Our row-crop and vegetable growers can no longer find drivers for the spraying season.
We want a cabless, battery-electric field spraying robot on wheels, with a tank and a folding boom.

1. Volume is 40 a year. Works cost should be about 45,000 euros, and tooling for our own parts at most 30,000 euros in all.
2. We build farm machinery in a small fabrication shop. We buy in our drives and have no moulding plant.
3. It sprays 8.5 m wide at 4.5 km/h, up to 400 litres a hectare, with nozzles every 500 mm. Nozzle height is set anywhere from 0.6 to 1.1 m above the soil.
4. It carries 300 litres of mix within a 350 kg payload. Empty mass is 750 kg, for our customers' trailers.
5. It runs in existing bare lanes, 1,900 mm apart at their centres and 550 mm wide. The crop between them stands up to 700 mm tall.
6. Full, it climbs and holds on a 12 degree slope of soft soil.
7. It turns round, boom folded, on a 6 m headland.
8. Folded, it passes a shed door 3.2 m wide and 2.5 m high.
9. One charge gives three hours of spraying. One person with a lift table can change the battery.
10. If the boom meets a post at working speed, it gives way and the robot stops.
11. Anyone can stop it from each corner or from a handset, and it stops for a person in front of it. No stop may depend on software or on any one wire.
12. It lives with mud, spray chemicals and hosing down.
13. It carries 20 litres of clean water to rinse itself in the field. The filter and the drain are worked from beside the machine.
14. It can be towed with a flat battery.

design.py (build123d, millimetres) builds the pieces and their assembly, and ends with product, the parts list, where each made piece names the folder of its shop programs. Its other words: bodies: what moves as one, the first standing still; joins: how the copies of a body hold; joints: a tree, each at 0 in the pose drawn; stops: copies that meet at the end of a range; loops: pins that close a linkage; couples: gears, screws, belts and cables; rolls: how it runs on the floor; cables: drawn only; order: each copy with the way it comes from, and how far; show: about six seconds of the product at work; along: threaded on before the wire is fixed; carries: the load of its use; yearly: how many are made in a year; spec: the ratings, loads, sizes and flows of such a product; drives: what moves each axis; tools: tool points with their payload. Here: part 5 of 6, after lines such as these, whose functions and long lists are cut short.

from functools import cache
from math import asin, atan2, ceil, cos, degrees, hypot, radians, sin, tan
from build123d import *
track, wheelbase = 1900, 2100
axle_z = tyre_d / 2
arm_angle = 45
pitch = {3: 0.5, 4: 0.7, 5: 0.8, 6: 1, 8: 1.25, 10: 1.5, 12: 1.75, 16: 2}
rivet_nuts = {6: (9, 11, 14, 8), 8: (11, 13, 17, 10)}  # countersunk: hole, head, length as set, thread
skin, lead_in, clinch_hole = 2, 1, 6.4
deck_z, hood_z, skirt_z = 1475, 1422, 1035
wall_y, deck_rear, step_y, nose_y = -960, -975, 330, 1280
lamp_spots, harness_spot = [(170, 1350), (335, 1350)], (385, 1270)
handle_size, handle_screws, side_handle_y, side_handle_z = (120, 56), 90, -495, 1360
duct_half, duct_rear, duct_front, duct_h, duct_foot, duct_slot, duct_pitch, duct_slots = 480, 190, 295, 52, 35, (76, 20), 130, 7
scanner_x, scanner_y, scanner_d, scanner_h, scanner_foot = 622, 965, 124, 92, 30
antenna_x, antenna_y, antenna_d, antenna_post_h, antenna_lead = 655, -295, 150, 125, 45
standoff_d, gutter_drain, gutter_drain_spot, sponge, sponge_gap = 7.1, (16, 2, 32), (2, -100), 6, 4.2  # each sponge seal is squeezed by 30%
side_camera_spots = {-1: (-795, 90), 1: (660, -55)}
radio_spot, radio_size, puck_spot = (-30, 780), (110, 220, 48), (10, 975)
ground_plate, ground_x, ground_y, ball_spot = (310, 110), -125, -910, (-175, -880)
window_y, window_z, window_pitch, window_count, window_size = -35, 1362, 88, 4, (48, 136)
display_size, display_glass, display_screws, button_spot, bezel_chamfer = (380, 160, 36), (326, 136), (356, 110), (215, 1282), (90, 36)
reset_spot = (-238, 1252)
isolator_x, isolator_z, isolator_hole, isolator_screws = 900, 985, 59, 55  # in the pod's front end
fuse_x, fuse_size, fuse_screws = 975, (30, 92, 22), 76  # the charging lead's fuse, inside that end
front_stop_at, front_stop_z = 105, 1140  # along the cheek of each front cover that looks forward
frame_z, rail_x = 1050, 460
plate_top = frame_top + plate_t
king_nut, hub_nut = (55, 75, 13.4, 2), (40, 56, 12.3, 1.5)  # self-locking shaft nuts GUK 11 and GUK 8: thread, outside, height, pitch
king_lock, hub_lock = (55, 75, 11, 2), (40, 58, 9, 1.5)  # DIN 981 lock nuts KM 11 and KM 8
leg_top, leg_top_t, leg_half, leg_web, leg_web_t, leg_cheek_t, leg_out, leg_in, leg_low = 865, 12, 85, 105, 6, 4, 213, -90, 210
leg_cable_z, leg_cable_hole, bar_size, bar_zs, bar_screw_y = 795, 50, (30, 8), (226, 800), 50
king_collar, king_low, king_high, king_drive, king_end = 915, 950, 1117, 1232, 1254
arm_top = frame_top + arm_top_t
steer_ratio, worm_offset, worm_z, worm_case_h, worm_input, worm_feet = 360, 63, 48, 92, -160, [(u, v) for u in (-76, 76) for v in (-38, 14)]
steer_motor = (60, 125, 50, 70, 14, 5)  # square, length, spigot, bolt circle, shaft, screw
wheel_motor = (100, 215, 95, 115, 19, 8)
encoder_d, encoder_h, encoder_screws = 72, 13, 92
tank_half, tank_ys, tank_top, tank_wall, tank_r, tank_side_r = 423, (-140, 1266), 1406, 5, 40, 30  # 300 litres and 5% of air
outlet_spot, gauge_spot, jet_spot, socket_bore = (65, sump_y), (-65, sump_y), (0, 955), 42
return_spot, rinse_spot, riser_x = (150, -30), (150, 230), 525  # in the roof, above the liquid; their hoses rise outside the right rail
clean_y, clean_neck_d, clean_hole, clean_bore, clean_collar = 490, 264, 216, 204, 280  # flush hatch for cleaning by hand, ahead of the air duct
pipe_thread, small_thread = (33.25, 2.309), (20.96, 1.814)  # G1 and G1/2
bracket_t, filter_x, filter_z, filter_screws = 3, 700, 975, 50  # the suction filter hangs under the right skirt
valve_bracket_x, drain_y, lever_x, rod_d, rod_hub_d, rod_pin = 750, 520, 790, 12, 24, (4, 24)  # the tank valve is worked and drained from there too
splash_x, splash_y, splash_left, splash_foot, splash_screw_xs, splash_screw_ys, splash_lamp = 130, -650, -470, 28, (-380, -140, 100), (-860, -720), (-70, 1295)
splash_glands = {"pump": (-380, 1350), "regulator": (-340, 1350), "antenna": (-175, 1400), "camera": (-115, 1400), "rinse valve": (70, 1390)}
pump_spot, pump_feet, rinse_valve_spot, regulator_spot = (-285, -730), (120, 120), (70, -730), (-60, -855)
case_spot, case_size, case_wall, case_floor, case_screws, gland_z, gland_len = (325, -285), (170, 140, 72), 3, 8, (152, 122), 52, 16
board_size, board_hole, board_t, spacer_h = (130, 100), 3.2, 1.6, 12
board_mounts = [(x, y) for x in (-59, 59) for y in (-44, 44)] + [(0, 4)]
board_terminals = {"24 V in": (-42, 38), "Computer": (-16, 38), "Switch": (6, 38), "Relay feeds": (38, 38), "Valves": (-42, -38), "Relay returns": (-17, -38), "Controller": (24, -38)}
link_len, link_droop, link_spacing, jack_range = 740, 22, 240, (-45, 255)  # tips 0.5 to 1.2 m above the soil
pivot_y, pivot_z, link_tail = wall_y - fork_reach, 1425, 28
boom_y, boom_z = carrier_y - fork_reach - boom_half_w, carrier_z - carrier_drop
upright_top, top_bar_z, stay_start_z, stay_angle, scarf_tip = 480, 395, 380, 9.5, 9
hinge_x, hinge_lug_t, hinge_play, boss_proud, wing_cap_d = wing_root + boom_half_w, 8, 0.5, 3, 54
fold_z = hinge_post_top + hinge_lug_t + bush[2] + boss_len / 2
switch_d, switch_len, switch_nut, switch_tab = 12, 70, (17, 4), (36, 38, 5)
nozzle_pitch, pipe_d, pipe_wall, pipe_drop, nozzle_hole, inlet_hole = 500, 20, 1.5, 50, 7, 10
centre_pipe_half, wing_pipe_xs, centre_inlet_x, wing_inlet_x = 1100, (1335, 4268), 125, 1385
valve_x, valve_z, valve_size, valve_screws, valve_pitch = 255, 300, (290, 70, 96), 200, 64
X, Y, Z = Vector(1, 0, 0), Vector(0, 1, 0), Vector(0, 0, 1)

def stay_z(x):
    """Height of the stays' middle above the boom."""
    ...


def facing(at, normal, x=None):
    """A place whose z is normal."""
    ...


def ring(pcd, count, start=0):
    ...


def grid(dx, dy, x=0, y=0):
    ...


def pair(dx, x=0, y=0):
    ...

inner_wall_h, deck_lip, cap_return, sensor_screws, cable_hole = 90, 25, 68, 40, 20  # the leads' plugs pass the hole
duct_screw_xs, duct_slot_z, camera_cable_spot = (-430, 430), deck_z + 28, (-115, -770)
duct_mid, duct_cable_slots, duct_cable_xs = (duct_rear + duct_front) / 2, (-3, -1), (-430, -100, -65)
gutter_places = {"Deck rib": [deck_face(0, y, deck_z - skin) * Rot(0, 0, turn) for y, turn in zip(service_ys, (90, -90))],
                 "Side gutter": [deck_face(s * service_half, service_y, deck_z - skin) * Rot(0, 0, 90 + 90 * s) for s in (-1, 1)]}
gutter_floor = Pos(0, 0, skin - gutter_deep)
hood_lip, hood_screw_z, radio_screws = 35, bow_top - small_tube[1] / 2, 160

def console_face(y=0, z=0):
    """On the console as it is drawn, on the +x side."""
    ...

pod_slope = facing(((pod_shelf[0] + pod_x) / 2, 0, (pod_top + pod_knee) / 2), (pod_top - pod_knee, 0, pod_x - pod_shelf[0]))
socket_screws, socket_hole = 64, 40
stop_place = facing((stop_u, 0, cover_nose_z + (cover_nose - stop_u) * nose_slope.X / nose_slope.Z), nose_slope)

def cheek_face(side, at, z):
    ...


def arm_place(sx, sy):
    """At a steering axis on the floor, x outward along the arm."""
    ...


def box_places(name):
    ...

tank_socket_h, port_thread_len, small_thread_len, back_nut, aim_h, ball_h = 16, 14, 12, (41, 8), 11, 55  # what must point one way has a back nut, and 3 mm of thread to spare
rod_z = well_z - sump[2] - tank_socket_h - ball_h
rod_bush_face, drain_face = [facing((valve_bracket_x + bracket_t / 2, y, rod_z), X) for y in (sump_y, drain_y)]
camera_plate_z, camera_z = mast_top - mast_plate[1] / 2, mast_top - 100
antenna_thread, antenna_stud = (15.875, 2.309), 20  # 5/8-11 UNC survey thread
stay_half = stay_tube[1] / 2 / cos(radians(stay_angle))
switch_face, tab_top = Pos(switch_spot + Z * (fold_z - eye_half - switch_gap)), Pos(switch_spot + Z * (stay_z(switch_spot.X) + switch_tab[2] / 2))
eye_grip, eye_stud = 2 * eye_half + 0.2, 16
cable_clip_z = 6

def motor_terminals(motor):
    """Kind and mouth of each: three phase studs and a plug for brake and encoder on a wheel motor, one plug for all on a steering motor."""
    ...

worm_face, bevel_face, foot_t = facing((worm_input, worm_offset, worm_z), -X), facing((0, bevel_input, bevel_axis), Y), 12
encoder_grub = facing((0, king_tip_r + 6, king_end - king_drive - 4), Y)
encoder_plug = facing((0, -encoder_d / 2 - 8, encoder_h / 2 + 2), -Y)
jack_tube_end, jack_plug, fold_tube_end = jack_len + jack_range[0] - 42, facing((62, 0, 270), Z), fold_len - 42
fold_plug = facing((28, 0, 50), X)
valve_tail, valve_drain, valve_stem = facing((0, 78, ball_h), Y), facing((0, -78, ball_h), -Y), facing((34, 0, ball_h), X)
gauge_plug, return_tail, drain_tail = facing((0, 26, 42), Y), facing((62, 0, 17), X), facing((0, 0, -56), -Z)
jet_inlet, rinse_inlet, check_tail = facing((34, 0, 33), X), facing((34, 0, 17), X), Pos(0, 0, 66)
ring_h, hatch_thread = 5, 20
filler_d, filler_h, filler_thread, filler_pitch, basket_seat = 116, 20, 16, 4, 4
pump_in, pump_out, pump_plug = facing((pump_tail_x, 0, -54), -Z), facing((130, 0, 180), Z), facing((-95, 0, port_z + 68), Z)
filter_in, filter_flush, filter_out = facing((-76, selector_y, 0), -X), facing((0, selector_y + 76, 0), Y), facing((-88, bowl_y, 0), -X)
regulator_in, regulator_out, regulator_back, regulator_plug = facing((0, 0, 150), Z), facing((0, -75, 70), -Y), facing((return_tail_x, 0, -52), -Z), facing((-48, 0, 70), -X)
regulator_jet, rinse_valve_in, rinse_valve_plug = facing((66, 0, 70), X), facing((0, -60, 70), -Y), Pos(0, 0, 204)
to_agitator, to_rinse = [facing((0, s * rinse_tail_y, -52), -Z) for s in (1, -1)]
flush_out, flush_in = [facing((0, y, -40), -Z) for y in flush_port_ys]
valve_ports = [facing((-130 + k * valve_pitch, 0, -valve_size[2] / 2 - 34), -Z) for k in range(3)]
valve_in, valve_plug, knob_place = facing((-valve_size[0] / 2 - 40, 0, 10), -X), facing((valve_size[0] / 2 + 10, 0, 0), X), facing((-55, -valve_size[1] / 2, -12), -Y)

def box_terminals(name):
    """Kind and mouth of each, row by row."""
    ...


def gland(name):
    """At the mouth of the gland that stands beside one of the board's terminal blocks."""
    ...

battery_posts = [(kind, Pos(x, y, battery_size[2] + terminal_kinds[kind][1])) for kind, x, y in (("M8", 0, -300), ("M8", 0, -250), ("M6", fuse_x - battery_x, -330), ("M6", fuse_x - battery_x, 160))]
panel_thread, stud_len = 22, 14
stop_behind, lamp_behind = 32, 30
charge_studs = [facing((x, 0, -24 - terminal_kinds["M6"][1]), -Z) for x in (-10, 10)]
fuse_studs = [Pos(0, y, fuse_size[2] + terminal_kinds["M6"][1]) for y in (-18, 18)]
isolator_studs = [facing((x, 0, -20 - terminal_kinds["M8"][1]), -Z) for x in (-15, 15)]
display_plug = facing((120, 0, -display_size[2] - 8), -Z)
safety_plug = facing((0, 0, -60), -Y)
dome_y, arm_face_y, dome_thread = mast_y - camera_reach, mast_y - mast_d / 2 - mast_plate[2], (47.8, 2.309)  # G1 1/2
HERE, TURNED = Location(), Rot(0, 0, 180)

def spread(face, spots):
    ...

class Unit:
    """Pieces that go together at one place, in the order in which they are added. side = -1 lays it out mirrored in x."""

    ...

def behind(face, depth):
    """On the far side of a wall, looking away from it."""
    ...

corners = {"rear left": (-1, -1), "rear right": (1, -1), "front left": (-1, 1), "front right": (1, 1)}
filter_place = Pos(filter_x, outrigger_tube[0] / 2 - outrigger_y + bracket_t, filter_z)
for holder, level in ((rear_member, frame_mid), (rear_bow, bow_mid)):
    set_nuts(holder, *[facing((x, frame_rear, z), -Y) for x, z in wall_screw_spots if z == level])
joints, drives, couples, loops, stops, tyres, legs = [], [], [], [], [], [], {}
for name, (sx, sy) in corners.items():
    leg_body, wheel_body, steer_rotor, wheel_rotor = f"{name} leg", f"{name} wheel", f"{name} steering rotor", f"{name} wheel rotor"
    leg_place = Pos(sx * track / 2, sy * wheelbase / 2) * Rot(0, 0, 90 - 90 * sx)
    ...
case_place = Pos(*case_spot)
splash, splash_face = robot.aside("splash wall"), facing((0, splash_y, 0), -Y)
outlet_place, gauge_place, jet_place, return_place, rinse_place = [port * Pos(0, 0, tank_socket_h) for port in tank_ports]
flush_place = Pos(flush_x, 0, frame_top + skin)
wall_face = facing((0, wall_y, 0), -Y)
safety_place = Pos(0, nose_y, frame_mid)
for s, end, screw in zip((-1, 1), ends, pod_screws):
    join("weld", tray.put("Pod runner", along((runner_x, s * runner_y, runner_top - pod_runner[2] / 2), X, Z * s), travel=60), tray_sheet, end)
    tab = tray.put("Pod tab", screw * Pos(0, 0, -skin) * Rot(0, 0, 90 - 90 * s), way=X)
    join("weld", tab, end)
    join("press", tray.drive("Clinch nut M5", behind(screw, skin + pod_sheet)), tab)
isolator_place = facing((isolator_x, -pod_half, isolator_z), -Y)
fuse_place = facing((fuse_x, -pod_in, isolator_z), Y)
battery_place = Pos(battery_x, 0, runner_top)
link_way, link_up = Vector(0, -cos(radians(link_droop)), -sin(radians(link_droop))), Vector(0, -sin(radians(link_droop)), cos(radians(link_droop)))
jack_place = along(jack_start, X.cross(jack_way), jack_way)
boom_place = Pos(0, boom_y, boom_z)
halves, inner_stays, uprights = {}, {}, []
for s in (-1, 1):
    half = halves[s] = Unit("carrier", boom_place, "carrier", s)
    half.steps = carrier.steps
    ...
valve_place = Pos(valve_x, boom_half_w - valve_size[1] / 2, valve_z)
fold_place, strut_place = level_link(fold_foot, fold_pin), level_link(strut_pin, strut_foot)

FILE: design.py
# 51.2 V, 200 Ah, 229 A rated: battery with its 250 A fuse -> isolator -> power box -> two contactors in series -> switched bus in the power box.
#   All of that way, the link between the contactors too, is 50 mm2 (13 across) on M8 studs.
#   Each wheel driver (40 A, 100 A peak): 63 A fuse, two 16 mm2 cables (9 across) on M6 studs. Its motor: three 10 mm2 cables (7.5 across) on M6 studs,
#   and one M12 cable for brake and encoder, all through the hollow kingpin.
#   Each steering driver (12 A, 30 A peak): 20 A fuse, 2 x 4 mm2 on M23. Its motor: one hybrid cable on M23. Each kingpin encoder: its own cable to that driver.
#   Actuator driver (21 A): 25 A fuse, 2 x 4 mm2 on M23; pump (11 A), lift (7 A) and folds (1.5 A each) on M12 plugs with power contacts.
#   Charging, 50 A: socket -> 63 A fuse -> the battery's charging studs, by two 16 mm2 cables.
# 24 V, 12 A: unswitched bus -> 20 A fuse -> converter -> switching board, whose six fuses feed: computer (5 A); Ethernet switch (5 A);
#   controller and safety relay (3 A); the relay's paths A and B (3 A each); its path for the valves (2 A).
#   The switch powers both scanners and the dome camera; the computer powers receiver, display and row cameras;
#   the controller powers and reads the radio (RS485, the handset's commands), the level sensor, the regulator and the rinse valve.
# Stop circuit: four stop buttons, the radio, the safety scanner and the two wing switches go to the safety relay, each in two channels; it powers the sensors.
#   The scanner's field is 3.8 m wide and reaches 1.5 m ahead of the tyres; the robot stops from 5 km/h in 0.44 m.
#   The relay finds shorts between channels, reads both contactors' mirror contacts, and closes again only with the reset button.
#   Each of its three paths is two 6 A contacts in series. Path A (1.8 A) feeds the first contactor's coil, the left brakes and torque-off input A of all nine drivers;
#   path B likewise the second contactor, the right brakes and inputs B; the third path (1.3 A) feeds the section valves, and it alone goes out to the boom.
#   Live feeds and switched returns share no plug and no cable. So a stop takes the torque off, sets the brakes and shuts the valves, whatever the software
#   and in spite of any one short or welded contact; the computers stay on. For towing, each brake is lifted through the plugged hole in its shroud, and each steering worm turned through the one in its corner cover.
# CAN runs from the controller through the eight servo drivers to the actuator driver; five of its 24 V outputs work the board's transistors.
# Leads end in crimped ring lugs under rubber boots, in sealed, keyed plugs, or behind the glands of the board's case in plug-in terminals, and are tied to the tubes;
# hoses have a worm-drive clip on each tail. Lugs, boots, plugs, ties and clips are not drawn
cables, free_terminals = [], {}
bay_level, duct_cable_z, lane_x = 1292, 1428, 492


def cable(d, *points, finish="black rubber", bend=4):
    """Straight runs with round corners. A point is (x, y, z) on the frame, or (body, point)."""
    marks = [(p[0], Vector(p[1])) if isinstance(p, tuple) and isinstance(p[0], str) else ("frame", Vector(p)) for p in points]
    ways = [(b - a).normalized() for (_, a), (_, b) in zip(marks, marks[1:])]
    through = [(*marks[0], ways[0])]
    for (_, before), (body, p), (_, after), come, go in zip(marks, marks[1:], marks[2:], ways, ways[1:]):
        corner = d * tan(radians(come.get_angle(go)) / 2)
        back = max(min(bend * corner, 0.48 * (p - before).length, 0.48 * (after - p).length), 3.3 * corner)
        through += [(body, p - come * back, come), (body, p + go * back, go)] if back > 1 else [(body, p, go)]
    through.append((*marks[-1], ways[-1]))
    kept = [mark for mark, before in zip(through, [None, *through]) if not before or (mark[1] - before[1]).dot(mark[2]) > 1]
    cables.append({"d": d, "finish": finish, "through": [[body, [round(v, 1) for v in p], [round(v, 3) for v in way]] for body, p, way in kept]})


def lead(place, length, body="frame"):
    """From a plug's mouth straight out."""
    return [(body, place.position), (body, (place * Pos(0, 0, length)).position)]


def plug(name, copy=0, level=bay_level, kind="M12"):
    """From a case's next free terminal of that kind up to that level."""
    free = free_terminals.setdefault((name, copy, kind), [mouth for of, mouth in box_terminals(name) if of == kind])
    p = (box_places(name)[copy] * free.pop(0)).position
    return [p, at_level(p, level)]


def at_level(p, z):
    return Vector(p.X, p.Y, z)


def beside(points, offset):
    """A way that keeps this offset from the points, carried round their corners."""
    ways, moved = [(b - a).normalized() for a, b in zip(points, points[1:])], []
    for p, come, go in zip(points, ways[:1] + ways, ways + ways[-1:]):
        offset -= come * (offset.dot(come + go) / come.dot(come + go))
        moved.append(p + offset)
    return moved


def patch(d, a, b, **more):
    cable(d, *a, *b[::-1], **more)


def terminal(name, level=bay_level):
    """From a terminal block of the switching board through its gland, and up to that level."""
    case = Pos(0, 0, plate_top) * case_place
    start, out = (case * Pos(*board_terminals[name], case_floor + spacer_h + board_t)).position, (case * gland(name) * Pos(0, 0, 28)).position
    return [start, Vector(start.X, start.Y, out.Z), out, Vector(out.X, out.Y, level)]


ORANGE, YELLOW, HOSE = "#d9701e rubber", "#d8c11c rubber", "#e4dfc6 plastic"
for copy in range(2):
    patch(13, plug("Power box", level=1280, kind="M8"), plug("Contactor", copy, 1280, "M8"), finish=ORANGE, bend=3.3)
patch(13, plug("Contactor", 0, 1280, "M8"), plug("Contactor", 1, 1280, "M8"), finish=ORANGE, bend=3.3)
plus, minus, charge_plus, charge_minus = [(TURNED * battery_place * post).position for _, post in battery_posts]
switched, fed = [(TURNED * isolator_place * stud).position for stud in isolator_studs]
cable(13, plus, at_level(plus, isolator_z), (fed.X, fed.Y - 40, isolator_z), fed, finish=ORANGE, bend=3.3)
for start, p, x, level in ((switched, switched - Y * 60, -620, 1370), (minus, at_level(minus, isolator_z), -640, 1388)):
    cable(13, start, p, (-765, p.Y, isolator_z), (-765, p.Y, 1090), (x, p.Y - 60, level), (x, -300, level), *plug("Power box", level=level, kind="M8")[::-1], finish=ORANGE, bend=3.3)
fuse_in, fuse_out = [(TURNED * fuse_place * stud).position for stud in fuse_studs]
socket_plus, socket_minus = [lead(TURNED * pod_slope * stud, 32) for stud in charge_studs]
cable(9, *socket_plus, fuse_in - Y * 150, fuse_in, finish=ORANGE, bend=3.3)
cable(9, fuse_out, at_level(charge_plus, fuse_out.Z), charge_plus, finish=ORANGE, bend=3.3)
cable(9, *socket_minus, at_level(charge_minus + Y * 70, fuse_out.Z), at_level(charge_minus, fuse_out.Z), charge_minus, finish=ORANGE, bend=3.3)
driver_of = {"rear left": 0, "front left": 1, "front right": 2, "rear right": 3}
for copy in range(4):
    for level in (1252, 1264):
        patch(9, plug("Power box", level=level, kind="M6"), plug("Wheel driver", copy, level, "M6"), finish=ORANGE, bend=3.3)
for piece, copy, level in [*[("Steering driver", k, 1300) for k in range(4)], ("Actuator driver", 0, 1300), ("Converter", 0, 1312)]:
    patch(10, plug("Power box", level=level, kind="M23"), plug(piece, copy, level, "M23"), finish=ORANGE)


def to_relay(level, from_left=True):
    """The end of a way to the safety relay; from the left it goes round the splash wall."""
    return [*[Vector(splash_x + 50, splash_y + 50, level)] * from_left, *plug("Safety relay", level=level)[::-1]]


for copy in range(2):
    cable(5, *plug("Contactor", copy, 1315), *to_relay(1315), finish=YELLOW)
for copy in range(4):
    cable(6, *plug("Wheel driver", copy, 1335), *to_relay(1335, copy < 2), finish=YELLOW)
    patch(5, plug("Wheel driver", copy, 1275), plug("Steering driver", copy, 1275), finish=YELLOW)
cable(5, *plug("Actuator driver", level=1250), *to_relay(1250, False), finish=YELLOW)
chain = [("Controller", 0), *[("Wheel driver", k) for k in (0, 1)], *[("Steering driver", k) for k in range(4)], *[("Wheel driver", k) for k in (2, 3)], ("Actuator driver", 0)]
for a, b in zip(chain, chain[1:]):
    patch(5, plug(*a, 1255), plug(*b, 1255), finish="#5a3d8a rubber")

for name, (sx, sy) in corners.items():
    arm, leg, k, body = Unit("", arm_place(sx, sy)), legs[name], driver_of[name], name + " leg"

    def inboard(v, z, level):
        """Along the arm at v beside its middle, then over the side rail at that level to beside the drivers."""
        turn = arm.point((v * sx * sy - (track / 2 - lane_x) / cos(radians(arm_angle)), v, level))
        return [arm.point((-330, v, z)), turn, *[Vector(turn.X, -420 if sy > 0 else -590, level)] * (sy > 0 or turn.Y < -660)]

    motor_place = leg.at * facing((leg_web + leg_web_t, 0, axle_z), X) * bevel_face
    spine = [leg.point((leg_web, 0, leg_cable_z)), leg.point((0, 0, leg_cable_z)), leg.point((0, 0, king_low)), arm.point((0, 0, king_drive)), arm.point((0, 0, 1300)), arm.point((-150, -10, 1300)), *inboard(-32, 1245, bay_level)]
    for kind, mouth in motor_terminals(wheel_motor):
        start = (motor_place * mouth).position
        way = beside(spine, leg.way((0, 4.2, 0)) * (-1 if mouth.position.X * leg.way(Y).dot(Plane(motor_place).x_dir) < 0 else 1) + Z * (4.2 if mouth.position.Y < 0 else -4.2))
        cable(7.5 if kind == "M6" else 6, *[(body, p) for p in (start, at_level(start, way[0].Z), *way[:3])], *way[3:], *plug("Wheel driver", k, way[-1].Z, kind)[::-1],
              finish=ORANGE if kind == "M6" else "black rubber", bend=3.5)
    steer_plug = arm_place(sx, sy) * Pos(0, 0, arm_top) * worm_face * motor_terminals(steer_motor)[0][1]
    cable(11, steer_plug.position, *inboard(worm_offset, arm_top + worm_z, 1322), *plug("Steering driver", k, 1322, "M23")[::-1], finish=ORANGE)
    cable(5, *lead(arm_place(sx, sy) * Pos(0, 0, arm_top + worm_case_h) * encoder_plug, 35), *inboard(-55, 1240, 1268), *plug("Steering driver", k, 1268)[::-1])
    stop_lead = lead(arm_place(sx, sy) * behind(stop_place, stop_behind), 18) if sy < 0 else [*lead(arm_place(sx, sy) * behind(cheek_face(sx, front_stop_at, front_stop_z), stop_behind), 20), arm.point((100, 10 * sx - 20, 1185))]
    cable(5, *stop_lead, arm.point((85, -85, 1185)), arm.point((-100, -100, 1200)), *inboard(-45, 1215, 1250), *to_relay(1345, sx < 0), finish=YELLOW)

cable(6, *lead(safety_place * safety_plug, 80), (rail_x, 900, 1038), (rail_x, -120, 1038), (520, -200, 1038), (520, -200, 1338), *to_relay(1338, False), finish=YELLOW)
patch(7, plug("Converter", level=1345, kind="M23"), terminal("24 V in", 1345))
for name, d in (("Relay feeds", 7), ("Relay returns", 5)):
    cable(d, *terminal(name, 1325), *to_relay(1325, False), finish=YELLOW)
patch(7, plug("Controller", level=1355), terminal("Controller", 1355))
for name in ("Computer", "Switch"):
    patch(5, plug(name, level=1365), terminal(name, 1365))
patch(5, plug("Computer", level=1260), plug("Receiver", level=1260))
patch(5, plug("Computer", level=1270), plug("Switch", level=1270))
patch(5, plug("Controller", level=1250), plug("Switch", level=1250))
for s in (-1, 1):
    start = Vector(s * scanner_x, scanner_y - 30, deck_z)
    cable(6, start, (start.X, start.Y, 1410), (s * 590, 800, 1410), (s * 590, -220, 1410), *plug("Switch", level=1410)[::-1])
    start = Vector(s * antenna_x, antenna_y + antenna_lead, deck_z + antenna_post_h + 12)
    cable(4, start, (start.X, start.Y, 1400), *plug("Receiver", level=1400)[::-1])
cable(5, (*side_camera_spots[1], deck_z - stud_len), (*side_camera_spots[1], 1420), (500, -180, 1420), *plug("Computer", level=1420)[::-1])


def into_duct(slot, x, aside=0):
    """Through a slot of the air duct, down the deck's grommet at x, and aft over the tank."""
    mouth = slot * duct_pitch + aside
    return [(mouth, duct_rear - 45, duct_slot_z), (mouth, duct_rear + 20, duct_slot_z), (x, duct_mid, duct_slot_z), (x, duct_mid, duct_cable_z), (x, -170, duct_cable_z)]


cable(4, (side_camera_spots[-1][0] + 32, side_camera_spots[-1][1], duct_slot_z), (-600, 60, duct_slot_z - 5), *into_duct(duct_cable_slots[0], duct_cable_xs[0]), *plug("Computer", level=duct_cable_z)[::-1], bend=3.3)
cable(6, *lead(TURNED * console_face(window_y, window_z) * Pos(0, 0, -skin) * display_plug, 200), *plug("Computer", level=window_z)[::-1])
cable(4, *lead(behind(TURNED * console_face(*button_spot), lamp_behind - skin), 60), (-680, 150, button_spot[1]), (-540, 110, button_spot[1]), (-520, -180, button_spot[1]), *plug("Controller", level=button_spot[1])[::-1])
cable(4, *lead(behind(TURNED * console_face(*reset_spot), lamp_behind - skin), 260), (-540, -400, 1345), *to_relay(1360), finish=YELLOW)


def through_wall(name):
    """Out of the pump bay by a grommet of the splash wall."""
    x, z = splash_glands[name]
    return [Vector(x, splash_y - 45, z), Vector(x, splash_y + 45, z)]


antenna_z, camera_cable_z = splash_glands["antenna"][1], splash_glands["camera"][1]
cable(4, (*ball_spot, deck_z + skin - stud_len), (*ball_spot, antenna_z), *through_wall("antenna"), *plug("Computer", level=antenna_z)[::-1])
cable(5, (-48, arm_face_y - 8, camera_z - 40), (-75, arm_face_y - 30, camera_z - 90), (*camera_cable_spot, 1750), (*camera_cable_spot, camera_cable_z), *through_wall("camera"), *plug("Switch", level=camera_cable_z)[::-1])
for aside, x, end in ((0, duct_cable_xs[1], plug("Controller", level=duct_cable_z)[::-1]), (8, duct_cable_xs[2], to_relay(duct_cable_z))):
    start, over = Vector(radio_spot[0] + aside, radio_spot[1] - radio_size[1] / 2, hood_z + 20), deck_z + duct_h + 10
    cable(4, start, start - Y * (30 - aside), (150 + aside, 610 + aside, start.Z), (150 + aside, 430, start.Z), (70 + aside, step_y + 20, over), (aside - 40, duct_rear - 20, over), (aside - 90, duct_rear - 60, duct_slot_z),
          *into_duct(duct_cable_slots[1], x, aside), *end, bend=3.3)
cable(3, (0, radio_spot[1] + radio_size[1] / 2, hood_z + 15), (0, puck_spot[1] - 45, hood_z + 15))
for k, spot in enumerate(lamp_spots):
    cable(4, *lead(behind(wall_face * Pos(*spot), lamp_behind), 25), (260 + 20 * k, -860, spot[1]), (240 + 20 * k, -560, spot[1]), *plug("Controller", level=spot[1])[::-1])
cable(4, *lead(behind(splash_face * Pos(*splash_lamp), lamp_behind), 40), *plug("Controller", level=splash_lamp[1])[::-1])
pump_place, regulator_place, rinse_valve_place = [Pos(*spot, plate_top) for spot in (pump_spot, regulator_spot, rinse_valve_spot)]
start, level = (pump_place * pump_plug).position, splash_glands["pump"][1]
cable(7, start, at_level(start, level), *through_wall("pump"), (200, splash_y + 60, level), *plug("Actuator driver", level=level)[::-1])
cable(4, *lead(regulator_place * regulator_plug, 60), (-300, -830, level), *through_wall("regulator"), *plug("Controller", level=level)[::-1])
start, level = (rinse_valve_place * rinse_valve_plug).position, splash_glands["rinse valve"][1]
cable(4, start, at_level(start, level), *through_wall("rinse valve"), *plug("Controller", level=level)[::-1])

# The boom's harness follows the right lower link to the junction box on the valve block
hx, hz = harness_spot
lower_link = lambda at, x=0: ("right lower link", Vector(hx + 35 + x, pivot_y, pivot_z - link_spacing) + link_way * at + link_up * 15)
on_boom = lambda x, y, z, body="carrier": (body, Vector(x, boom_y + y, boom_z + z))
junction = (boom_place * valve_place * valve_plug).position
cable(8, *terminal("Valves", hz), (hx, -700, hz), (hx, -880, hz), (hx, wall_y - 70, hz), lower_link(200), lower_link(link_len - 190), on_boom(415, 75, 250), on_boom(415, 45, 190), on_boom(406, -15, 200), ("carrier", junction + Vector(-4, 0, -17)))
cable(6, *plug("Safety relay", level=hz - 4), (hx - 3, -860, hz - 4), (hx - 3, wall_y - 70, hz - 4), lower_link(200, -8), lower_link(link_len - 190, -8), on_boom(407, 75, 250), on_boom(407, 45, 182), on_boom(406, -24, 192),
      ("carrier", junction + Vector(-4, -9, -15)))  # the wing switches' outputs
cable(6, *plug("Actuator driver", level=hz), (hx, -830, hz), (hx, -880, hz))  # joins the harness, for the fold actuators
cable(6, *plug("Actuator driver", level=hz + 6), (hx - 3, -860, hz + 5), (hx - 3, wall_y - 90, hz + 5), (200, -1130, 1230), *lead(jack_place * jack_plug, 70, "lift actuator")[::-1])
for s, name in ((-1, "left"), (1, "right")):
    mouth = (boom_place * fold_place * fold_plug)
    cable(5, on_boom(valve_x + s * 100, -30, valve_z + valve_size[2] / 2), on_boom(valve_x + s * 100, -30, top_bar_z - 5), on_boom(s * 480, -30, top_bar_z - 15), on_boom(s * 740, -30, stay_z(740) + 20),
          on_boom(s * 770, -135, fold_z + 20), *[(name + " fold actuator", halves[s].world(p)) for _, p in lead(mouth, 45)[::-1]])
    switch_end, over_stay = switch_face.position - Z * switch_len, lambda x: stay_z(x) + stay_half + cable_clip_z
    cable(4, *[on_boom(s * switch_end.X, switch_end.Y, z, name + " wing") for z in (switch_end.Z, -50)], on_boom(s * (hinge_x + 40), 10, -80, name + " wing"), on_boom(s * (hinge_x - 40), 10, -80),
          on_boom(s * 1190, 50, -50), on_boom(s * 1190, 45, 300), *[on_boom(s * x, 0, over_stay(x)) for x in (1080, 760)], on_boom(s * 700, -36, over_stay(700)), on_boom(s * 480, -36, top_bar_z - 15),
          on_boom(valve_x + s * 115, -36, top_bar_z - 5), on_boom(valve_x + s * 115, -36, valve_z + valve_size[2] / 2))

# Liquid: sump -> tank valve -> filter with its valve for clean water -> pump (60 L/min) -> regulator -> section valves -> three spray lines (31 L/min at most).
# The regulator sends what is over through the tank's roof. Its side outlet feeds the agitator or the rinse nozzle, each behind a check valve,
# so the tank valve shuts the tank off altogether. Clean water reaches the pump through bores of 18 mm, at 3.9 m/s.
return_level, jet_level = filter_z - 40, filter_z + 40


def end_of(place, tail):
    return (place * tail).position


def hose(d, *points):
    cable(d, *points, finish=HOSE, bend=3.3)


sump_end, filter_end = end_of(outlet_place, valve_tail), end_of(filter_place, filter_in)
hose(32, sump_end, (sump_end.X, filter_end.Y, filter_z), filter_end)
hose(32, end_of(outlet_place, valve_drain), (outlet_spot[0], drain_y, rod_z), end_of(drain_face, drain_tail))
flush_end = end_of(flush_place, flush_out)
hose(32, flush_end, at_level(flush_end, filter_z), *lead(filter_place * filter_flush, 70)[::-1])
pump_end, filter_end = end_of(pump_place, pump_in), end_of(filter_place, filter_out)
hose(32, filter_end, (pump_end.X, filter_end.Y, filter_z), at_level(pump_end, filter_z), pump_end)
hose(25, *lead(pump_place * pump_out, 85), *lead(regulator_place * regulator_in, 115)[::-1])
start, end = end_of(regulator_place, regulator_back), end_of(return_place, return_tail)
hose(32, start, at_level(start, return_level), (start.X, -520, return_level), (riser_x, end.Y, return_level), (riser_x, end.Y, end.Z), end)
start, end = end_of(regulator_place, regulator_jet), end_of(rinse_valve_place, rinse_valve_in)
hose(19, start, (end.X, start.Y, start.Z), end)
start = end_of(rinse_valve_place, to_agitator)
hose(19, start, at_level(start, jet_level), (0, -200, jet_level), (0, 100, 990), (0, 560, 990), (200, 790, 990), *lead(jet_place * jet_inlet * check_tail, 100)[::-1])
start, end = end_of(rinse_valve_place, to_rinse), end_of(rinse_place, rinse_inlet * check_tail)
hose(19, start, at_level(start, jet_level), (390, -660, jet_level), (420, 100, jet_level), (riser_x, end.Y, jet_level), (riser_x, end.Y, end.Z), end)

for place in gutter_places["Side gutter"]:
    start = end_of(place, gutter_floor * Pos(*gutter_drain_spot, -gutter_drain[2]))
    out = riser_x + 5 if start.X > 0 else -riser_x - 5
    cable(21, start, start - Z * 25, (out, start.Y, 1310), (out, start.Y, skirt_z), bend=3.3)
cable(5, *lead(gauge_place * gauge_plug, 50), (-330, 150, 1020), (-520, -200, 1020), (-520, -200, 1350), *plug("Controller", level=1350)[::-1])
valve_at = boom_place * valve_place
# The boom's hose is tied under the left lower link and hangs free from there; the loop under the carrier is its slack for the lift
under_link = lambda at: ("left lower link", Vector(-rail_x, pivot_y, pivot_z - link_spacing) + link_way * at - link_up * 42)
cable(25, *lead(regulator_place * regulator_out, 110), under_link(340), under_link(500), on_boom(-500, 105, -40), on_boom(-500, 75, -215), on_boom(-215, 75, -215),
      on_boom(-95, 40, valve_z + 10), ("carrier", (valve_at * valve_in).position), finish=HOSE, bend=5.6)
left_port, centre_port, right_port = [(valve_at * port).position - boom_place.position for port in valve_ports]
cable(14, on_boom(*centre_port), on_boom(centre_port.X, centre_port.Y, 150), on_boom(centre_inlet_x, 110, 70), on_boom(centre_inlet_x, 110, -pipe_drop), on_boom(centre_inlet_x, 52, -pipe_drop), finish="#c9c9bb plastic", bend=8)
for s, name, port in ((-1, "left", left_port), (1, "right", right_port)):
    inlet = (s * wing_inlet_x, 0, -pipe_drop - 52)
    cable(14, on_boom(*port), on_boom(port.X, port.Y, 150), on_boom(port.X, 32, 70), on_boom(port.X + s * 15, 32, -18), on_boom(s * 1140, 32, -18),
          on_boom(inlet[0], 0, -230, name + " wing"), on_boom(*inlet, name + " wing"), finish="#c9c9bb plastic", bend=8)  # hangs free under the hinge

# ================================================================ The product

S235, S355, CRMO, IRON, ALU, STAINLESS, BRASS = "mild steel S235", "structural steel S355", "alloy steel 42CrMo4", "ductile iron", "aluminium 5052-H32", "stainless steel 304", "brass C360"
BLUE, RED, WHITE, GREY, BLACK, ZINC, BLACK_STEEL = "#00a6e0 paint", "#e0453f paint", "#f4f3ea paint", "#5d615f paint", "#1d2124 paint", "zinc steel", "blackened steel"


def made(folder, material, finish, **more):
    return {"folder": folder, "material": material, "finish": finish} | more


def bought(name, finish=None, grams=None, **more):
    return {"bought": name} | {word: value for word, value in (("finish", finish), ("grams", grams)) if value} | more


def thread(male, d, face, length, lead=None):
    """A thread that runs in from the face at that place."""
    return {"male": male, "d": d, "pitch": lead or pitch[d], "from": list(face.position), "to": list((face * Pos(0, 0, -length)).position)}


def taps(face, spots, d, depth):
    return [thread(False, d, place, depth) for place in spread(face, spots)]


def nut_thread(nut):
    return thread(False, nut[0], Pos(0, 0, nut[2]), nut[2], nut[3])


def rivet_nut_thread(d):
    _, _, length, nut = rivet_nuts[d]
    return thread(False, d, Pos(0, 0, nut - length), nut)


port_male, aimed_male = [thread(True, pipe_thread[0], Pos(0, 0, free), port_thread_len + free, pipe_thread[1]) for free in (0, aim_h)]
jet_female, rinse_female = [thread(False, small_thread[0], face, small_thread_len + 2, small_thread[1]) for face in (jet_inlet, rinse_inlet)]
pieces = {
    "Side rail": made("side_rail", S355, GREY),
    "Rear member": made("rear_member", S355, GREY),
    "Cross member": made("cross_member", S355, GREY),
    "Front member": made("front_member", S355, GREY),
    "Tank bearer": made("tank_bearer", S355, GREY),
    "Arm tube": made("arm_tube", S355, GREY),
    "Lift post": made("lift_post", S355, GREY),
    "Post sleeve": made("post_sleeve", S355, GREY),
    "Bow post": made("bow_post", S355, GREY),
    "Rear bow": made("rear_bow", S355, GREY),
    "Front bow": made("front_bow", S355, GREY),
    "Keel": made("keel", S355, GREY),
    "Outrigger": made("outrigger", S355, GREY),
    "Outrigger end": made("outrigger_end", S355, GREY),
    "Hanger": made("hanger", S355, GREY),
    "Eye post": made("eye_post", S355, GREY),
    "Arm sole": made("arm_sole", S355, GREY),
    "Arm web": made("arm_web", S355, GREY),
    "Arm top": made("arm_top", S355, GREY),
    "Jack cheek": made("jack_cheek", S355, GREY),
    "Leg web": made("leg_web", S355, GREY),
    "Leg cheek": made("leg_cheek", S355, GREY),
    "Leg top": made("leg_top", S355, GREY),
    "Shroud bar": made("shroud_bar", S235, GREY),
    "Arm pan": made("arm_pan", S235, GREY),
    "Steering housing": made("steering_housing", IRON, GREY),
    "Hub housing": made("hub_housing", IRON, GREY),
    "Leg flange": made("leg_flange", S355, ZINC),
    "Wheel hub": made("wheel_hub", S355, ZINC),
    "Kingpin": made("kingpin", CRMO, BLACK_STEEL),
    "Axle": made("axle", CRMO, BLACK_STEEL),
    "Leg guard": made("leg_guard", ALU, RED),
    "Shroud": made("shroud", ALU, WHITE),
    "Shroud cap": made("shroud_cap", ALU, WHITE),
    "Shroud back": made("shroud_back", ALU, WHITE),
    "Air duct": made("air_duct", ALU, WHITE),
    "Side panel right": made("side_panel_right", ALU, BLUE),
    "Side panel left": made("side_panel_left", ALU, BLUE),
    "End cap": made("end_cap", ALU, BLUE),
    "End cap mirrored": made("end_cap_mirrored", ALU, BLUE),
    "Deck": made("deck", ALU, BLUE),
    "Deck rib": made("deck_rib", ALU, BLUE),
    "Hood": made("hood", ALU, BLUE),
    "Rear wall": made("rear_wall", ALU, BLUE),
    "Console": made("console", ALU, BLUE),
    "Console end": made("console_end", ALU, BLUE),
    "Pod cover": made("pod_cover", ALU, BLUE),
    "Pod tray": made("pod_tray", ALU, BLUE),
    "Pod end": made("pod_end", ALU, BLUE),
    "Pod front end": made("pod_front_end", ALU, BLUE),
    "Pod bar": made("pod_bar", ALU, BLUE),
    "Corner roof": made("corner_roof", ALU, BLUE),
    "Corner skirt": made("corner_skirt", ALU, BLUE),
    "Corner roof mirrored": made("corner_roof_mirrored", ALU, BLUE),
    "Corner skirt mirrored": made("corner_skirt_mirrored", ALU, BLUE),
    "Bezel": made("bezel", ALU, BLACK),
    "Equipment plate": made("equipment_plate", ALU, "aluminium"),
    "Ground plate": made("ground_plate", ALU, "aluminium"),
    "Antenna plate": made("antenna_plate", ALU, "aluminium"),
    "Splash wall": made("splash_wall", ALU, BLACK),
    "Tank": made("tank", "HDPE", "white plastic"),
    "Tank strap": made("tank_strap", STAINLESS, "stainless steel"),
    "Centre pipe": made("centre_pipe", STAINLESS, "stainless steel"),
    "Wing pipe": made("wing_pipe", STAINLESS, "stainless steel"),
    "Antenna post": made("antenna_post", STAINLESS, "stainless steel"),
    "Mast foot": made("mast_foot", S235, WHITE),
    "Mast tube": made("mast_tube", S235, WHITE),
    "Camera plate": made("camera_plate", S235, WHITE),
    "Lift rail": made("lift_rail", S235, WHITE),
    "Clevis": made("clevis", S235, WHITE),
    "Fold lever": made("fold_lever", S355, WHITE),
    "Wing cap": made("wing_cap", S355, WHITE),
    "Link": made("link", S355, WHITE),
    "Boss": made("boss", S355, WHITE),
    "Arch leg": made("arch_leg", S355, WHITE),
    "Arch crown": made("arch_crown", S355, WHITE),
    "Spine": made("spine", S355, WHITE),
    "Eye lug": made("eye_lug", S355, WHITE),
    "Post gusset": made("post_gusset", S355, WHITE),
    "Centre boom": made("centre_boom", S355, WHITE),
    "Wing boom": made("wing_boom", S355, WHITE),
    "Upright": made("upright", S355, WHITE),
    "Top bar": made("top_bar", S355, WHITE),
    "Hinge post": made("hinge_post", S355, WHITE),
    "Wing post": made("wing_post", S355, WHITE),
    "Inner stay": made("inner_stay", S355, WHITE),
    "Wing stay": made("wing_stay", S355, WHITE),
    "Gusset": made("gusset", S355, WHITE),
    "Wing gusset": made("wing_gusset", S355, WHITE),
    "Hinge lug": made("hinge_lug", S355, WHITE),
    "Stay spacer": made("stay_spacer", S355, WHITE),
    "Fold plate": made("fold_plate", S355, WHITE),
    "Strut post": made("strut_post", S355, WHITE),
    "Strut gusset": made("strut_gusset", S355, WHITE),
    "Valve plate": made("valve_plate", STAINLESS, "stainless steel"),
    "Pivot pin": made("pivot_pin", CRMO, ZINC),
    "Switching board": made("switching_board", "FR4", "green"),
    "Hinge pin": made("hinge_pin", CRMO, ZINC),
    "Pin keeper": made("pin_keeper", S235, WHITE),
    "Front bearer": made("front_bearer", S355, GREY),
    "Eye brace": made("eye_brace", S355, GREY),
    "Service lid": made("service_lid", ALU, BLUE),
    "Pod runner": made("pod_runner", ALU, BLUE),
    "Pod tab": made("pod_tab", ALU, BLUE),
    "Flush tray": made("flush_tray", ALU, "aluminium"),
    "Shroud end": made("shroud_end", ALU, WHITE),
    "Shroud end mirrored": made("shroud_end_mirrored", ALU, WHITE),
    "Shroud rib": made("shroud_rib", ALU, WHITE),
    "Switch tab": made("switch_tab", S355, WHITE),
    "Shear pin": made("shear_pin", BRASS, "brass"),
    "Front skirt": made("front_skirt", ALU, BLUE),
    "Front skirt mirrored": made("front_skirt_mirrored", ALU, BLUE),
    "Side gutter": made("side_gutter", ALU, BLUE),
    "Gutter drain": made("gutter_drain", ALU, BLUE),
    "Splash side": made("splash_side", ALU, BLACK),
    "Wall post": made("wall_post", S355, GREY),
    "Valve bracket": made("valve_bracket", S355, GREY),
    "Filter bracket": made("filter_bracket", S355, GREY),
    "Valve rod": made("valve_rod", STAINLESS, "stainless steel"),
    "Screw M3x6": bought("ISO4762 M3x6", ZINC),
    "Screw M4x10": bought("ISO4762 M4x10", ZINC),
    "Screw M5x8": bought("ISO4762 M5x8", ZINC),
    "Screw M5x20": bought("ISO4762 M5x20", ZINC),
    "Screw M5x45": bought("ISO4762 M5x45", "stainless steel"),
    "Screw M6x12": bought("ISO4762 M6x12", ZINC),
    "Screw M6x16": bought("ISO4762 M6x16", ZINC),
    "Screw M6x20": bought("ISO4762 M6x20", ZINC),
    "Screw M6x25": bought("ISO4762 M6x25", ZINC),
    "Screw M8x16": bought("ISO4762 M8x16", "stainless steel"),
    "Screw M8x20": bought("ISO4762 M8x20", ZINC),
    "Screw M10x20": bought("ISO4762 M10x20", ZINC),
    "Screw M10x30": bought("ISO4762 M10x30", ZINC),
    "Screw M12x30": bought("ISO4762 M12x30", ZINC),
    "Screw M12x35": bought("ISO4762 M12x35", ZINC),
    "Button screw M4x8": bought("ISO7380 M4x8", "stainless steel"),
    "Button screw M4x12": bought("ISO7380 M4x12", "stainless steel"),
    "Button screw M5x10": bought("ISO7380 M5x10", "stainless steel"),
    "Button screw M6x12": bought("ISO7380 M6x12", "stainless steel"),
    "Button screw M6x16": bought("ISO7380 M6x16", "stainless steel"),
    "Wheel bolt M12x20": bought("ISO4017 M12x20"),
    "Bolt M10x60": bought("ISO4017 M10x60"),
    "Tapping screw 4.8x13": bought("TAPPING 4.8x13"),
    "Lock nut M5": bought("ISO7040 M5"),
    "Lock nut M6": bought("ISO7040 M6"),
    "Lock nut M10": bought("ISO7040 M10"),
    "Lock nut M12": bought("ISO7040 M12"),
    "Lock nut M16": bought("ISO7040 M16"),
    "Washer M12": bought("ISO7089 M12", ZINC),
    "Dowel 8x28": bought("ISO2338 8x28"),
    "Pin 4x24": bought("ISO2338 4x24", "stainless steel"),
    "E-clip 9": bought("DIN6799 9", "stainless steel"),
    "Set screw M4x6": bought("ISO4026 M4x6"),
    "Clinch nut M5": bought("CLINCH M5"),
    "Standoff M5x25": bought("STANDOFF M5x25"),
    "Cup 32011": bought("taper roller bearing 32011, 55 x 90 x 23", "steel", 180),
    "Cone 32011": bought("taper roller bearing 32011, 55 x 90 x 23", "steel", 380),
    "Cup 30208": bought("taper roller bearing 30208, 40 x 80 x 19.75", "steel", 150),
    "Cone 30208": bought("taper roller bearing 30208, 40 x 80 x 19.75", "steel", 270),
    "Seal 68": bought("radial lip seal 68 x 90 x 10 NBR", "black rubber", 40, material="rubber NBR"),
    "Seal 52": bought("radial lip seal 52 x 80 x 10 NBR", "black rubber", 38, material="rubber NBR"),
    "Shaft nut M55": bought("self-locking shaft nut GUK 11 with nylon insert, M55 x 2", ZINC, 170, threads=[nut_thread(king_nut)]),
    "Shaft nut M40": bought("self-locking shaft nut GUK 8 with nylon insert, M40 x 1.5", ZINC, 95, threads=[nut_thread(hub_nut)]),
    "Bearing nut M55": bought("lock nut KM 11, M55 x 2", "steel", 160, threads=[nut_thread(king_lock)]),
    "Bearing nut M40": bought("lock nut KM 8, M40 x 1.5", "steel", 85, threads=[nut_thread(hub_lock)]),
    "Tab washer 55": bought("tab washer MB 11", "steel", 22),
    "Tab washer 40": bought("tab washer MB 8", "steel", 13),
    "Key 14x9x45": bought("parallel key DIN 6885 A 14 x 9 x 45", "steel", 41),
    "Key 12x8x45": bought("parallel key DIN 6885 A 12 x 8 x 45", "steel", 32),
    "Key 10x8x70": bought("parallel key DIN 6885 A 10 x 8 x 70", "steel", 43),
    "Rivet nut M6": bought("countersunk rivet nut M6, knurled", ZINC, 4, threads=[rivet_nut_thread(6)], set=True),
    "Rivet nut M8": bought("countersunk rivet nut M8, knurled", ZINC, 7, threads=[rivet_nut_thread(8)], set=True),
    "Bush": bought("flanged PTFE-lined plain bush 20 x 23 x 21.5", "bronze", 18, material="phosphor bronze"),
    "Shim": bought("pack of shim washers DIN 988 20 x 28, built up to suit", "stainless steel", 7),
    "Hinge washer": bought("large washer ISO 7093 13 x 37 x 3", ZINC, 22),
    "Shoulder screw": bought("shoulder screw ISO 7379, 12 x 40, M10, hardened", ZINC, 62, threads=[thread(True, 10, Pos(0, 0, -eye_grip), eye_stud)]),
    "Eye bolt": bought("lifting eye bolt DIN 580 M16", ZINC, 280, threads=[thread(True, 16, HERE, 27)]),
    "Upright plug": bought("ribbed tube plug 50 x 40", "white plastic", 8, material="LDPE"),
    "Post plug": bought("ribbed tube plug 40 x 40 x 2", "white plastic", 8, material="LDPE"),
    "Tip plug": bought("ribbed tube plug 40 x 40 x 1.5", "white plastic", 8, material="LDPE"),
    "Mast plug": bought("ribbed tube plug 40 x 3, round", "white plastic", 6, material="LDPE"),
    "Spacer": bought("hexagon spacer M3 x 12, male and female", "brass", 2, threads=[thread(True, 3, HERE, 5), thread(False, 3, Pos(0, 0, spacer_h), 8)]),
    "Grommet": bought("open grommet for a 22.5 hole", "black rubber", 3, material="rubber EPDM"),
    "Deck grommet": bought("split cable grommet for a 20 hole", "black rubber", 3, material="rubber EPDM"),
    "Pump grommet": bought("split cable grommet for a 20 hole and a 7 mm cable", "black rubber", 3, material="rubber EPDM"),
    "Rod grommet": bought("open grommet for a 20 hole in 3 mm plate", "black rubber", 3, material="rubber EPDM"),
    "Leg grommet": bought("open grommet for a 50 hole in 8 mm plate", "black rubber", 9, material="rubber EPDM"),
    "Release plug": bought("blind grommet for a 22.5 hole", "white rubber", 3, material="rubber EPDM"),
    "Slot grommet": bought("open oblong grommet for a 76 x 20 slot", "black rubber", 4, material="rubber EPDM"),
    "Neck collar": bought("open grommet for a 160 hole", "black rubber", 35, material="rubber EPDM"),
    "Hatch collar": bought("open grommet for a 280 hole", "black rubber", 60, material="rubber EPDM"),
    "Cable clip": bought("push-in cable clip for a 6.5 hole", "black plastic", 2, material="PA6"),
    "Sump pad": bought("self-adhesive rubber pad 150 x 22 x 10", "black rubber", 38, material="rubber EPDM"),
    "Strap pad": bought("self-adhesive EPDM sponge pad 200 x 36 x 10", "black rubber", 12, material="foam"),
    "Pod seal": bought("self-adhesive EPDM sponge wedge, cut to length", "black rubber", 6, material="foam"),
    "Lid seal": bought("self-adhesive EPDM sponge strip 10 x 6, bonded into a frame", "black rubber", 40, material="foam"),
    "Wall seal": bought("push-on EPDM sponge edge seal for 2 mm sheet, cut to length", "black rubber", 60, material="foam"),
    "Panel nut": bought("panel nut M22 x 1.5", "black plastic", 3, threads=[thread(False, panel_thread, Pos(0, 0, 5), 5, 1.5)]),
    "Switch nut": bought("thin nut M12 x 1", "stainless steel", 4, threads=[thread(False, switch_d, Pos(0, 0, switch_nut[1]), switch_nut[1], 1)]),
    "Tyre": bought("farm wheel 6.50-12, lugged tyre on a 5 x 114.3 rim", "#3b342c rubber", 11000, material="rubber NR"),
    "Rim": bought("farm wheel 6.50-12, lugged tyre on a 5 x 114.3 rim", "#8d7f63 paint", 5500),
    "Steering reducer": bought("planetary worm reducer 360:1, self-locking, 200 N m, 50 mm hollow shaft, sealed outer worm end with 6 mm key socket", "aluminium", 4200, threads=taps(worm_face, ring(steer_motor[3], 4, 45), 5, 14) + taps(Pos(0, 0, worm_case_h), pair(encoder_screws), 4, 10)),
    "Worm wheel": bought("planetary worm reducer 360:1, self-locking, 200 N m, 50 mm hollow shaft, sealed outer worm end with 6 mm key socket", "bronze", 2200),
    "Worm": bought("planetary worm reducer 360:1, self-locking, 200 N m, 50 mm hollow shaft, sealed outer worm end with 6 mm key socket", "steel", 900),
    "Wheel reducer": bought("planetary bevel reducer 80:1, 400 N m rated, 800 N m in an emergency stop, 35 mm hollow shaft, foot with two dowel holes", "aluminium", 7000, threads=taps(bevel_face, ring(wheel_motor[3], 4, 45), 8, 14)),
    "Crown wheel": bought("planetary bevel reducer 80:1, 400 N m rated, 800 N m in an emergency stop, 35 mm hollow shaft, foot with two dowel holes", "steel", 2200),
    "Pinion": bought("planetary bevel reducer 80:1, 400 N m rated, 800 N m in an emergency stop, 35 mm hollow shaft, foot with two dowel holes", "steel", 1400),
    "Steering motor": bought("servo motor 48 V 400 W, 3000 rpm, 1.27 N m, with encoder and M23 plug", BLACK, 1050),
    "Steering rotor": bought("servo motor 48 V 400 W, 3000 rpm, 1.27 N m, with encoder and M23 plug", "steel", 350),
    "Wheel motor": bought("servo motor 48 V 1500 W, 3000 rpm rated, 3500 at most, 4.8 N m, with M6 phase studs, encoder and spring-applied 24 V brake of 5 N m with quarter-turn hand release", BLACK, 5400),
    "Wheel rotor": bought("servo motor 48 V 1500 W, 3000 rpm rated, 3500 at most, 4.8 N m, with M6 phase studs, encoder and spring-applied 24 V brake of 5 N m with quarter-turn hand release", "steel", 1900),
    "Encoder": bought("hollow-shaft absolute encoder 14 bit, 40 mm clamping hub", BLACK, 160),
    "Encoder hub": bought("hollow-shaft absolute encoder 14 bit, 40 mm clamping hub", "aluminium", 40, threads=taps(encoder_grub, [(0, 0)], 4, 6)),
    "Lift actuator": bought("linear actuator 48 V 350 W, 4 kN, 300 stroke, self-locking screw, end switches and potentiometer", "#2b2d2c paint", 4800),
    "Lift rod": bought("linear actuator 48 V 350 W, 4 kN, 300 stroke, self-locking screw, end switches and potentiometer", "stainless steel", 1200),
    "Fold actuator": bought("inline linear actuator 48 V 70 W, 2 kN, 200 stroke, self-locking screw, end switches", "aluminium", 1200),
    "Fold rod": bought("inline linear actuator 48 V 70 W, 2 kN, 200 stroke, self-locking screw, end switches", "stainless steel", 300),
    "Gas strut": bought("self-centring damped gas strut, 1.8 kN either way, 105 stroke", "stainless steel", 550),
    "Strut rod": bought("self-centring damped gas strut, 1.8 kN either way, 105 stroke", "stainless steel", 300),
    "Tank fitting": bought("swivel elbow G1 with O-ring and a 25 mm tail", "black plastic", 60, threads=[port_male], material="PP"),
    "Tank socket": bought("spin-weld tank socket G1, polyethylene", "white plastic", 25, threads=[thread(False, pipe_thread[0], Pos(0, 0, tank_socket_h), tank_socket_h + tank_wall, pipe_thread[1])], material="HDPE"),
    "Tank valve": bought("three-way ball valve G1 with two 25 mm tails and a stem for an extension rod", "black plastic", 320, threads=[aimed_male], material="PP"),
    "Valve stem": bought("three-way ball valve G1 with two 25 mm tails and a stem for an extension rod", "stainless steel", 90),
    "Valve lever": bought("die-cast valve lever, 12 mm bore with a cross hole", "#b0303a paint", 55, material="aluminium A380"),
    "Level sensor": bought("hydrostatic level sensor G1, 0 to 50 mbar, 24 V 0.5 W", "stainless steel", 260, threads=[port_male]),
    "Agitator": bought("jet agitator G1 with a G1/2 inlet, 15 L/min at 4 bar", "black plastic", 90, threads=[aimed_male, jet_female], material="PP"),
    "Rinse nozzle": bought("rotating tank rinse nozzle G1 with a swivel G1/2 inlet, 15 L/min at 4 bar, 1.5 m throw", "black plastic", 110, threads=[port_male, rinse_female], material="PP"),
    "Check valve": bought("spring check valve G1/2 with a 13 mm tail, opens at 0.3 bar, FKM seal", "black plastic", 35, threads=[thread(True, small_thread[0], HERE, small_thread_len, small_thread[1])], material="PP"),
    "Back nut": bought("back nut G1 with a captive O-ring", "black plastic", 8, threads=[thread(False, pipe_thread[0], Pos(0, 0, back_nut[1]), back_nut[1], pipe_thread[1])], material="PP"),
    "Drain coupling": bought("bulkhead cam coupling G1 with a 25 mm tail and a cap", "black plastic", 130, threads=[port_male], material="PP"),
    "Hatch ring": bought("weld-in threaded hatch ring 200, polyethylene", "white plastic", 120, threads=[thread(False, clean_bore, Pos(0, 0, ring_h), hatch_thread, filler_pitch)], material="HDPE"),
    "Hatch lid": bought("flush screw lid 200 with gasket", "#00a2dc plastic", 260, threads=[thread(True, clean_bore, Pos(0, 0, ring_h), hatch_thread - 2, filler_pitch)], material="PP"),
    "Filler neck": bought("spin-weld threaded tank neck 116, polyethylene", "white plastic", 70, threads=[thread(True, filler_d, Pos(0, 0, filler_h), filler_thread + 2, filler_pitch)], material="HDPE"),
    "Basket": bought("filling strainer basket 105 x 180, 0.8 mm mesh", "white plastic", 60, material="PP"),
    "Filler lid": bought("screw tank lid 130 with gasket", "#55555a plastic", 120, threads=[thread(False, filler_d, Pos(0, 0, filler_h), filler_thread, filler_pitch)], material="PP"),
    "Vent lid": bought("screw tank lid 130 with gasket and breather", "#8fa3ad plastic", 120, threads=[thread(False, filler_d, Pos(0, 0, filler_h), filler_thread, filler_pitch)], material="PP"),
    "Pump": bought("diaphragm pump 48 V 550 W, 60 L/min at 4 bar", "#6b6e6c paint", 8500),
    "Suction filter": bought("suction filter 50 mesh with three-way valve and three 25 mm tails, 100 L/min", "black plastic", 900, threads=taps(facing((0, 0, 0), -Y), pair(filter_screws), 8, 18), material="PP"),
    "Rinse valve": bought("motorised three-way ball valve 24 V 5 W, IP67, with three 13 mm tails", "white plastic", 700, material="PP"),
    "Regulator": bought("pressure regulator with line filter, flow meter and agitator outlet, 24 V", "brass", 1900),
    "Flush tank": bought("clean water tank 22 L with filling coupling and breather", "white plastic", 2400, material="HDPE"),
    "Flush strap": bought("polyester webbing strap 25 mm with cam buckle", "black fabric", 70, material="fabric", flexible=True),
    "Valve block": bought("section valve block, three 24 V 10 W valves, with hand regulator and junction box", "#8d8e84 plastic", 2400, threads=taps(facing((0, valve_size[1] / 2, 0), Y), pair(valve_screws), 6, 14) + taps(knob_place, [(0, 0)], 10, 16)),
    "Valve knob": bought("section valve block, three 24 V 10 W valves, with hand regulator and junction box", "#b0303a plastic", 30, threads=[thread(True, 10, HERE, 15)]),
    "Pipe clip": bought("pipe clamp 20 for a pinch screw", "white plastic", 10, material="PA6"),
    "Nozzle": bought("clamp-on nozzle body for 20 pipe, drip stop, 110-04 fan tip", "black plastic", 55, material="acetal (POM)"),
    "Hose saddle": bought("clamp-on hose saddle 20 pipe to 10 hose", "white plastic", 25, material="acetal (POM)"),
    "Pipe cap": bought("push-fit end cap 20", "white plastic", 12, material="acetal (POM)"),
    "Wheel driver": bought("servo driver 20 to 80 V, 40 A, 100 A peak, IP65, M6 studs for supply and phases, CAN, two-channel safe torque off, brake switch with a 24 V feed of its own", BLACK, 900),
    "Steering driver": bought("servo driver 20 to 80 V, 12 A, 30 A peak, IP65, M23 plugs for supply and motor, CAN, two-channel safe torque off", BLACK, 500),
    "Contactor": bought("sealed DC contactor 48 V 250 A, IP67, M8 studs, 24 V 12 W coil with suppressor, mirror contact", "black plastic", 550),
    "Power box": bought("fused distribution box 48 V 250 A with busbars and precharge, IP65, M8 and M6 studs, M23 outlets", "#d8d8d2 plastic", 2200),
    "Converter": bought("DC converter 48 V to 24 V 480 W, IP67, M23 plugs", "aluminium", 1000),
    "Controller": bought("vehicle controller 24 V 10 W, IP67, CAN and RS485", BLACK, 700),
    "Computer": bought("fanless navigation computer 24 V 60 W, IP67", BLACK, 2200),
    "Receiver": bought("dual-antenna RTK receiver with inertial unit 24 V 5 W, IP67", "aluminium", 600),
    "Switch": bought("Ethernet switch 24 V 5 W, IP67, with powered ports", BLACK, 350),
    "Actuator driver": bought("four-channel DC motor driver 48 V, 15 A a channel and 25 A in all, IP65, M23 supply, CAN, two-channel safe torque off", "aluminium", 700),
    "Safety relay": bought("safety relay 24 V 5 W, IP67, eight two-channel inputs with cross-short detection, monitored reset, three separate paths of two force-guided 6 A contacts", "#d8c11c plastic", 800),
    "Board case": bought("polycarbonate case IP66 170 x 140 x 75 with brass inserts and seven cable glands", "#d8d8d2 plastic", 380, material="PC", threads=taps(Pos(0, 0, case_size[2]), grid(*case_screws), 4, 12) + taps(Pos(0, 0, case_floor), board_mounts, 3, 6.5)),
    "Case lid": bought("clear polycarbonate lid with gasket for the IP66 case", "clear", 90, material="PC"),
    "Battery": bought("LiFePO4 battery 51.2 V 200 Ah, IP67, with management board, protection, thermistors, 250 A fuse, M8 studs, M6 charging studs, feet and pulls", "#2b2d2c paint", 88000),
    "Stop button": bought("emergency stop button 22 mm, IP67, two opening contacts", "#d2533c plastic", 60, threads=[thread(True, panel_thread, HERE, stud_len, 1.5)]),
    "Blanking plug": bought("blanking plug 22 mm", "#00a2dc plastic", 6, threads=[thread(True, panel_thread, HERE, stud_len, 1.5)]),
    "Green lamp": bought("green signal lamp 22 mm 24 V 0.5 W", "#4fd8b0 plastic", 20, threads=[thread(True, panel_thread, HERE, stud_len, 1.5)]),
    "White lamp": bought("white signal lamp 22 mm 24 V 0.5 W", "white plastic", 20, threads=[thread(True, panel_thread, HERE, stud_len, 1.5)]),
    "Power button": bought("latching power button 22 mm 24 V", "white plastic", 40, threads=[thread(True, panel_thread, HERE, stud_len, 1.5)]),
    "Reset button": bought("push button 22 mm 24 V, one closing contact", "white plastic", 35, threads=[thread(True, panel_thread, HERE, stud_len, 1.5)]),
    "Ball antenna": bought("mobile network antenna on an M22 stud", "white plastic", 180, threads=[thread(True, panel_thread, HERE, stud_len, 1.5)]),
    "Side camera": bought("row camera 12 V 3 W on an M22 stud", "black plastic", 250, threads=[thread(True, panel_thread, HERE, stud_len, 1.5)]),
    "Handle": bought("recessed pull 120 x 56", "#34464e plastic", 45, threads=taps(Rot(180, 0, 0), pair(handle_screws), 4, 8)),
    "Charge socket": bought("charging socket 58 V 50 A with cap and two M6 studs", "#26343c plastic", 160, threads=taps(Rot(180, 0, 0), pair(socket_screws), 4, 8)),
    "Charge fuse": bought("covered fuse holder with two M6 studs and a 63 A 80 V bolt-down fuse", "black plastic", 90, threads=taps(Rot(0, 0, 90) * Rot(180, 0, 0), pair(fuse_screws), 4, 8)),
    "Isolator": bought("battery isolator switch 60 V 300 A, M8 studs", "#26343c plastic", 220, threads=taps(Rot(180, 0, 0), grid(isolator_screws, isolator_screws), 4, 8)),
    "Display": bought("bar display 14 inch 24 V 12 W", "#bfeee8 plastic", 1600, threads=taps(HERE, grid(*display_screws), 4, 12)),
    "Wing switch": bought("inductive safety switch M12 x 1, 24 V 0.5 W, IP69K, 4 mm range, two self-testing outputs", "stainless steel", 35, threads=[thread(True, switch_d, HERE, switch_len, 1)]),
    "Safety scanner": bought("outdoor safety laser scanner 24 V 8 W, IP67, 4 m protective field, two self-testing outputs, with bracket", "#d8c11c plastic", 1300),
    "Scanner base": bought("16-line laser scanner 24 V 12 W", "#7fb6c4 paint", 450, threads=taps(Rot(180, 0, 0), pair(sensor_screws), 6, 14)),
    "Scanner head": bought("16-line laser scanner 24 V 12 W", "#35104f plastic", 550),
    "Antenna": bought("satellite survey antenna, 5/8-11", "white plastic", 400, threads=[thread(False, antenna_thread[0], Rot(180, 0, 0), antenna_stud + 3, antenna_thread[1])]),
    "Radio": bought("remote control and wireless stop receiver 24 V 5 W, RS485 and two stop contacts", "#e0484c plastic", 700, threads=taps(Rot(0, 0, 90) * Rot(180, 0, 0), pair(radio_screws), 4, 10)),
    "Radio antenna": bought("low-profile radio antenna", "black plastic", 250, threads=taps(Rot(180, 0, 0), [(0, 0)], 6, 14)),
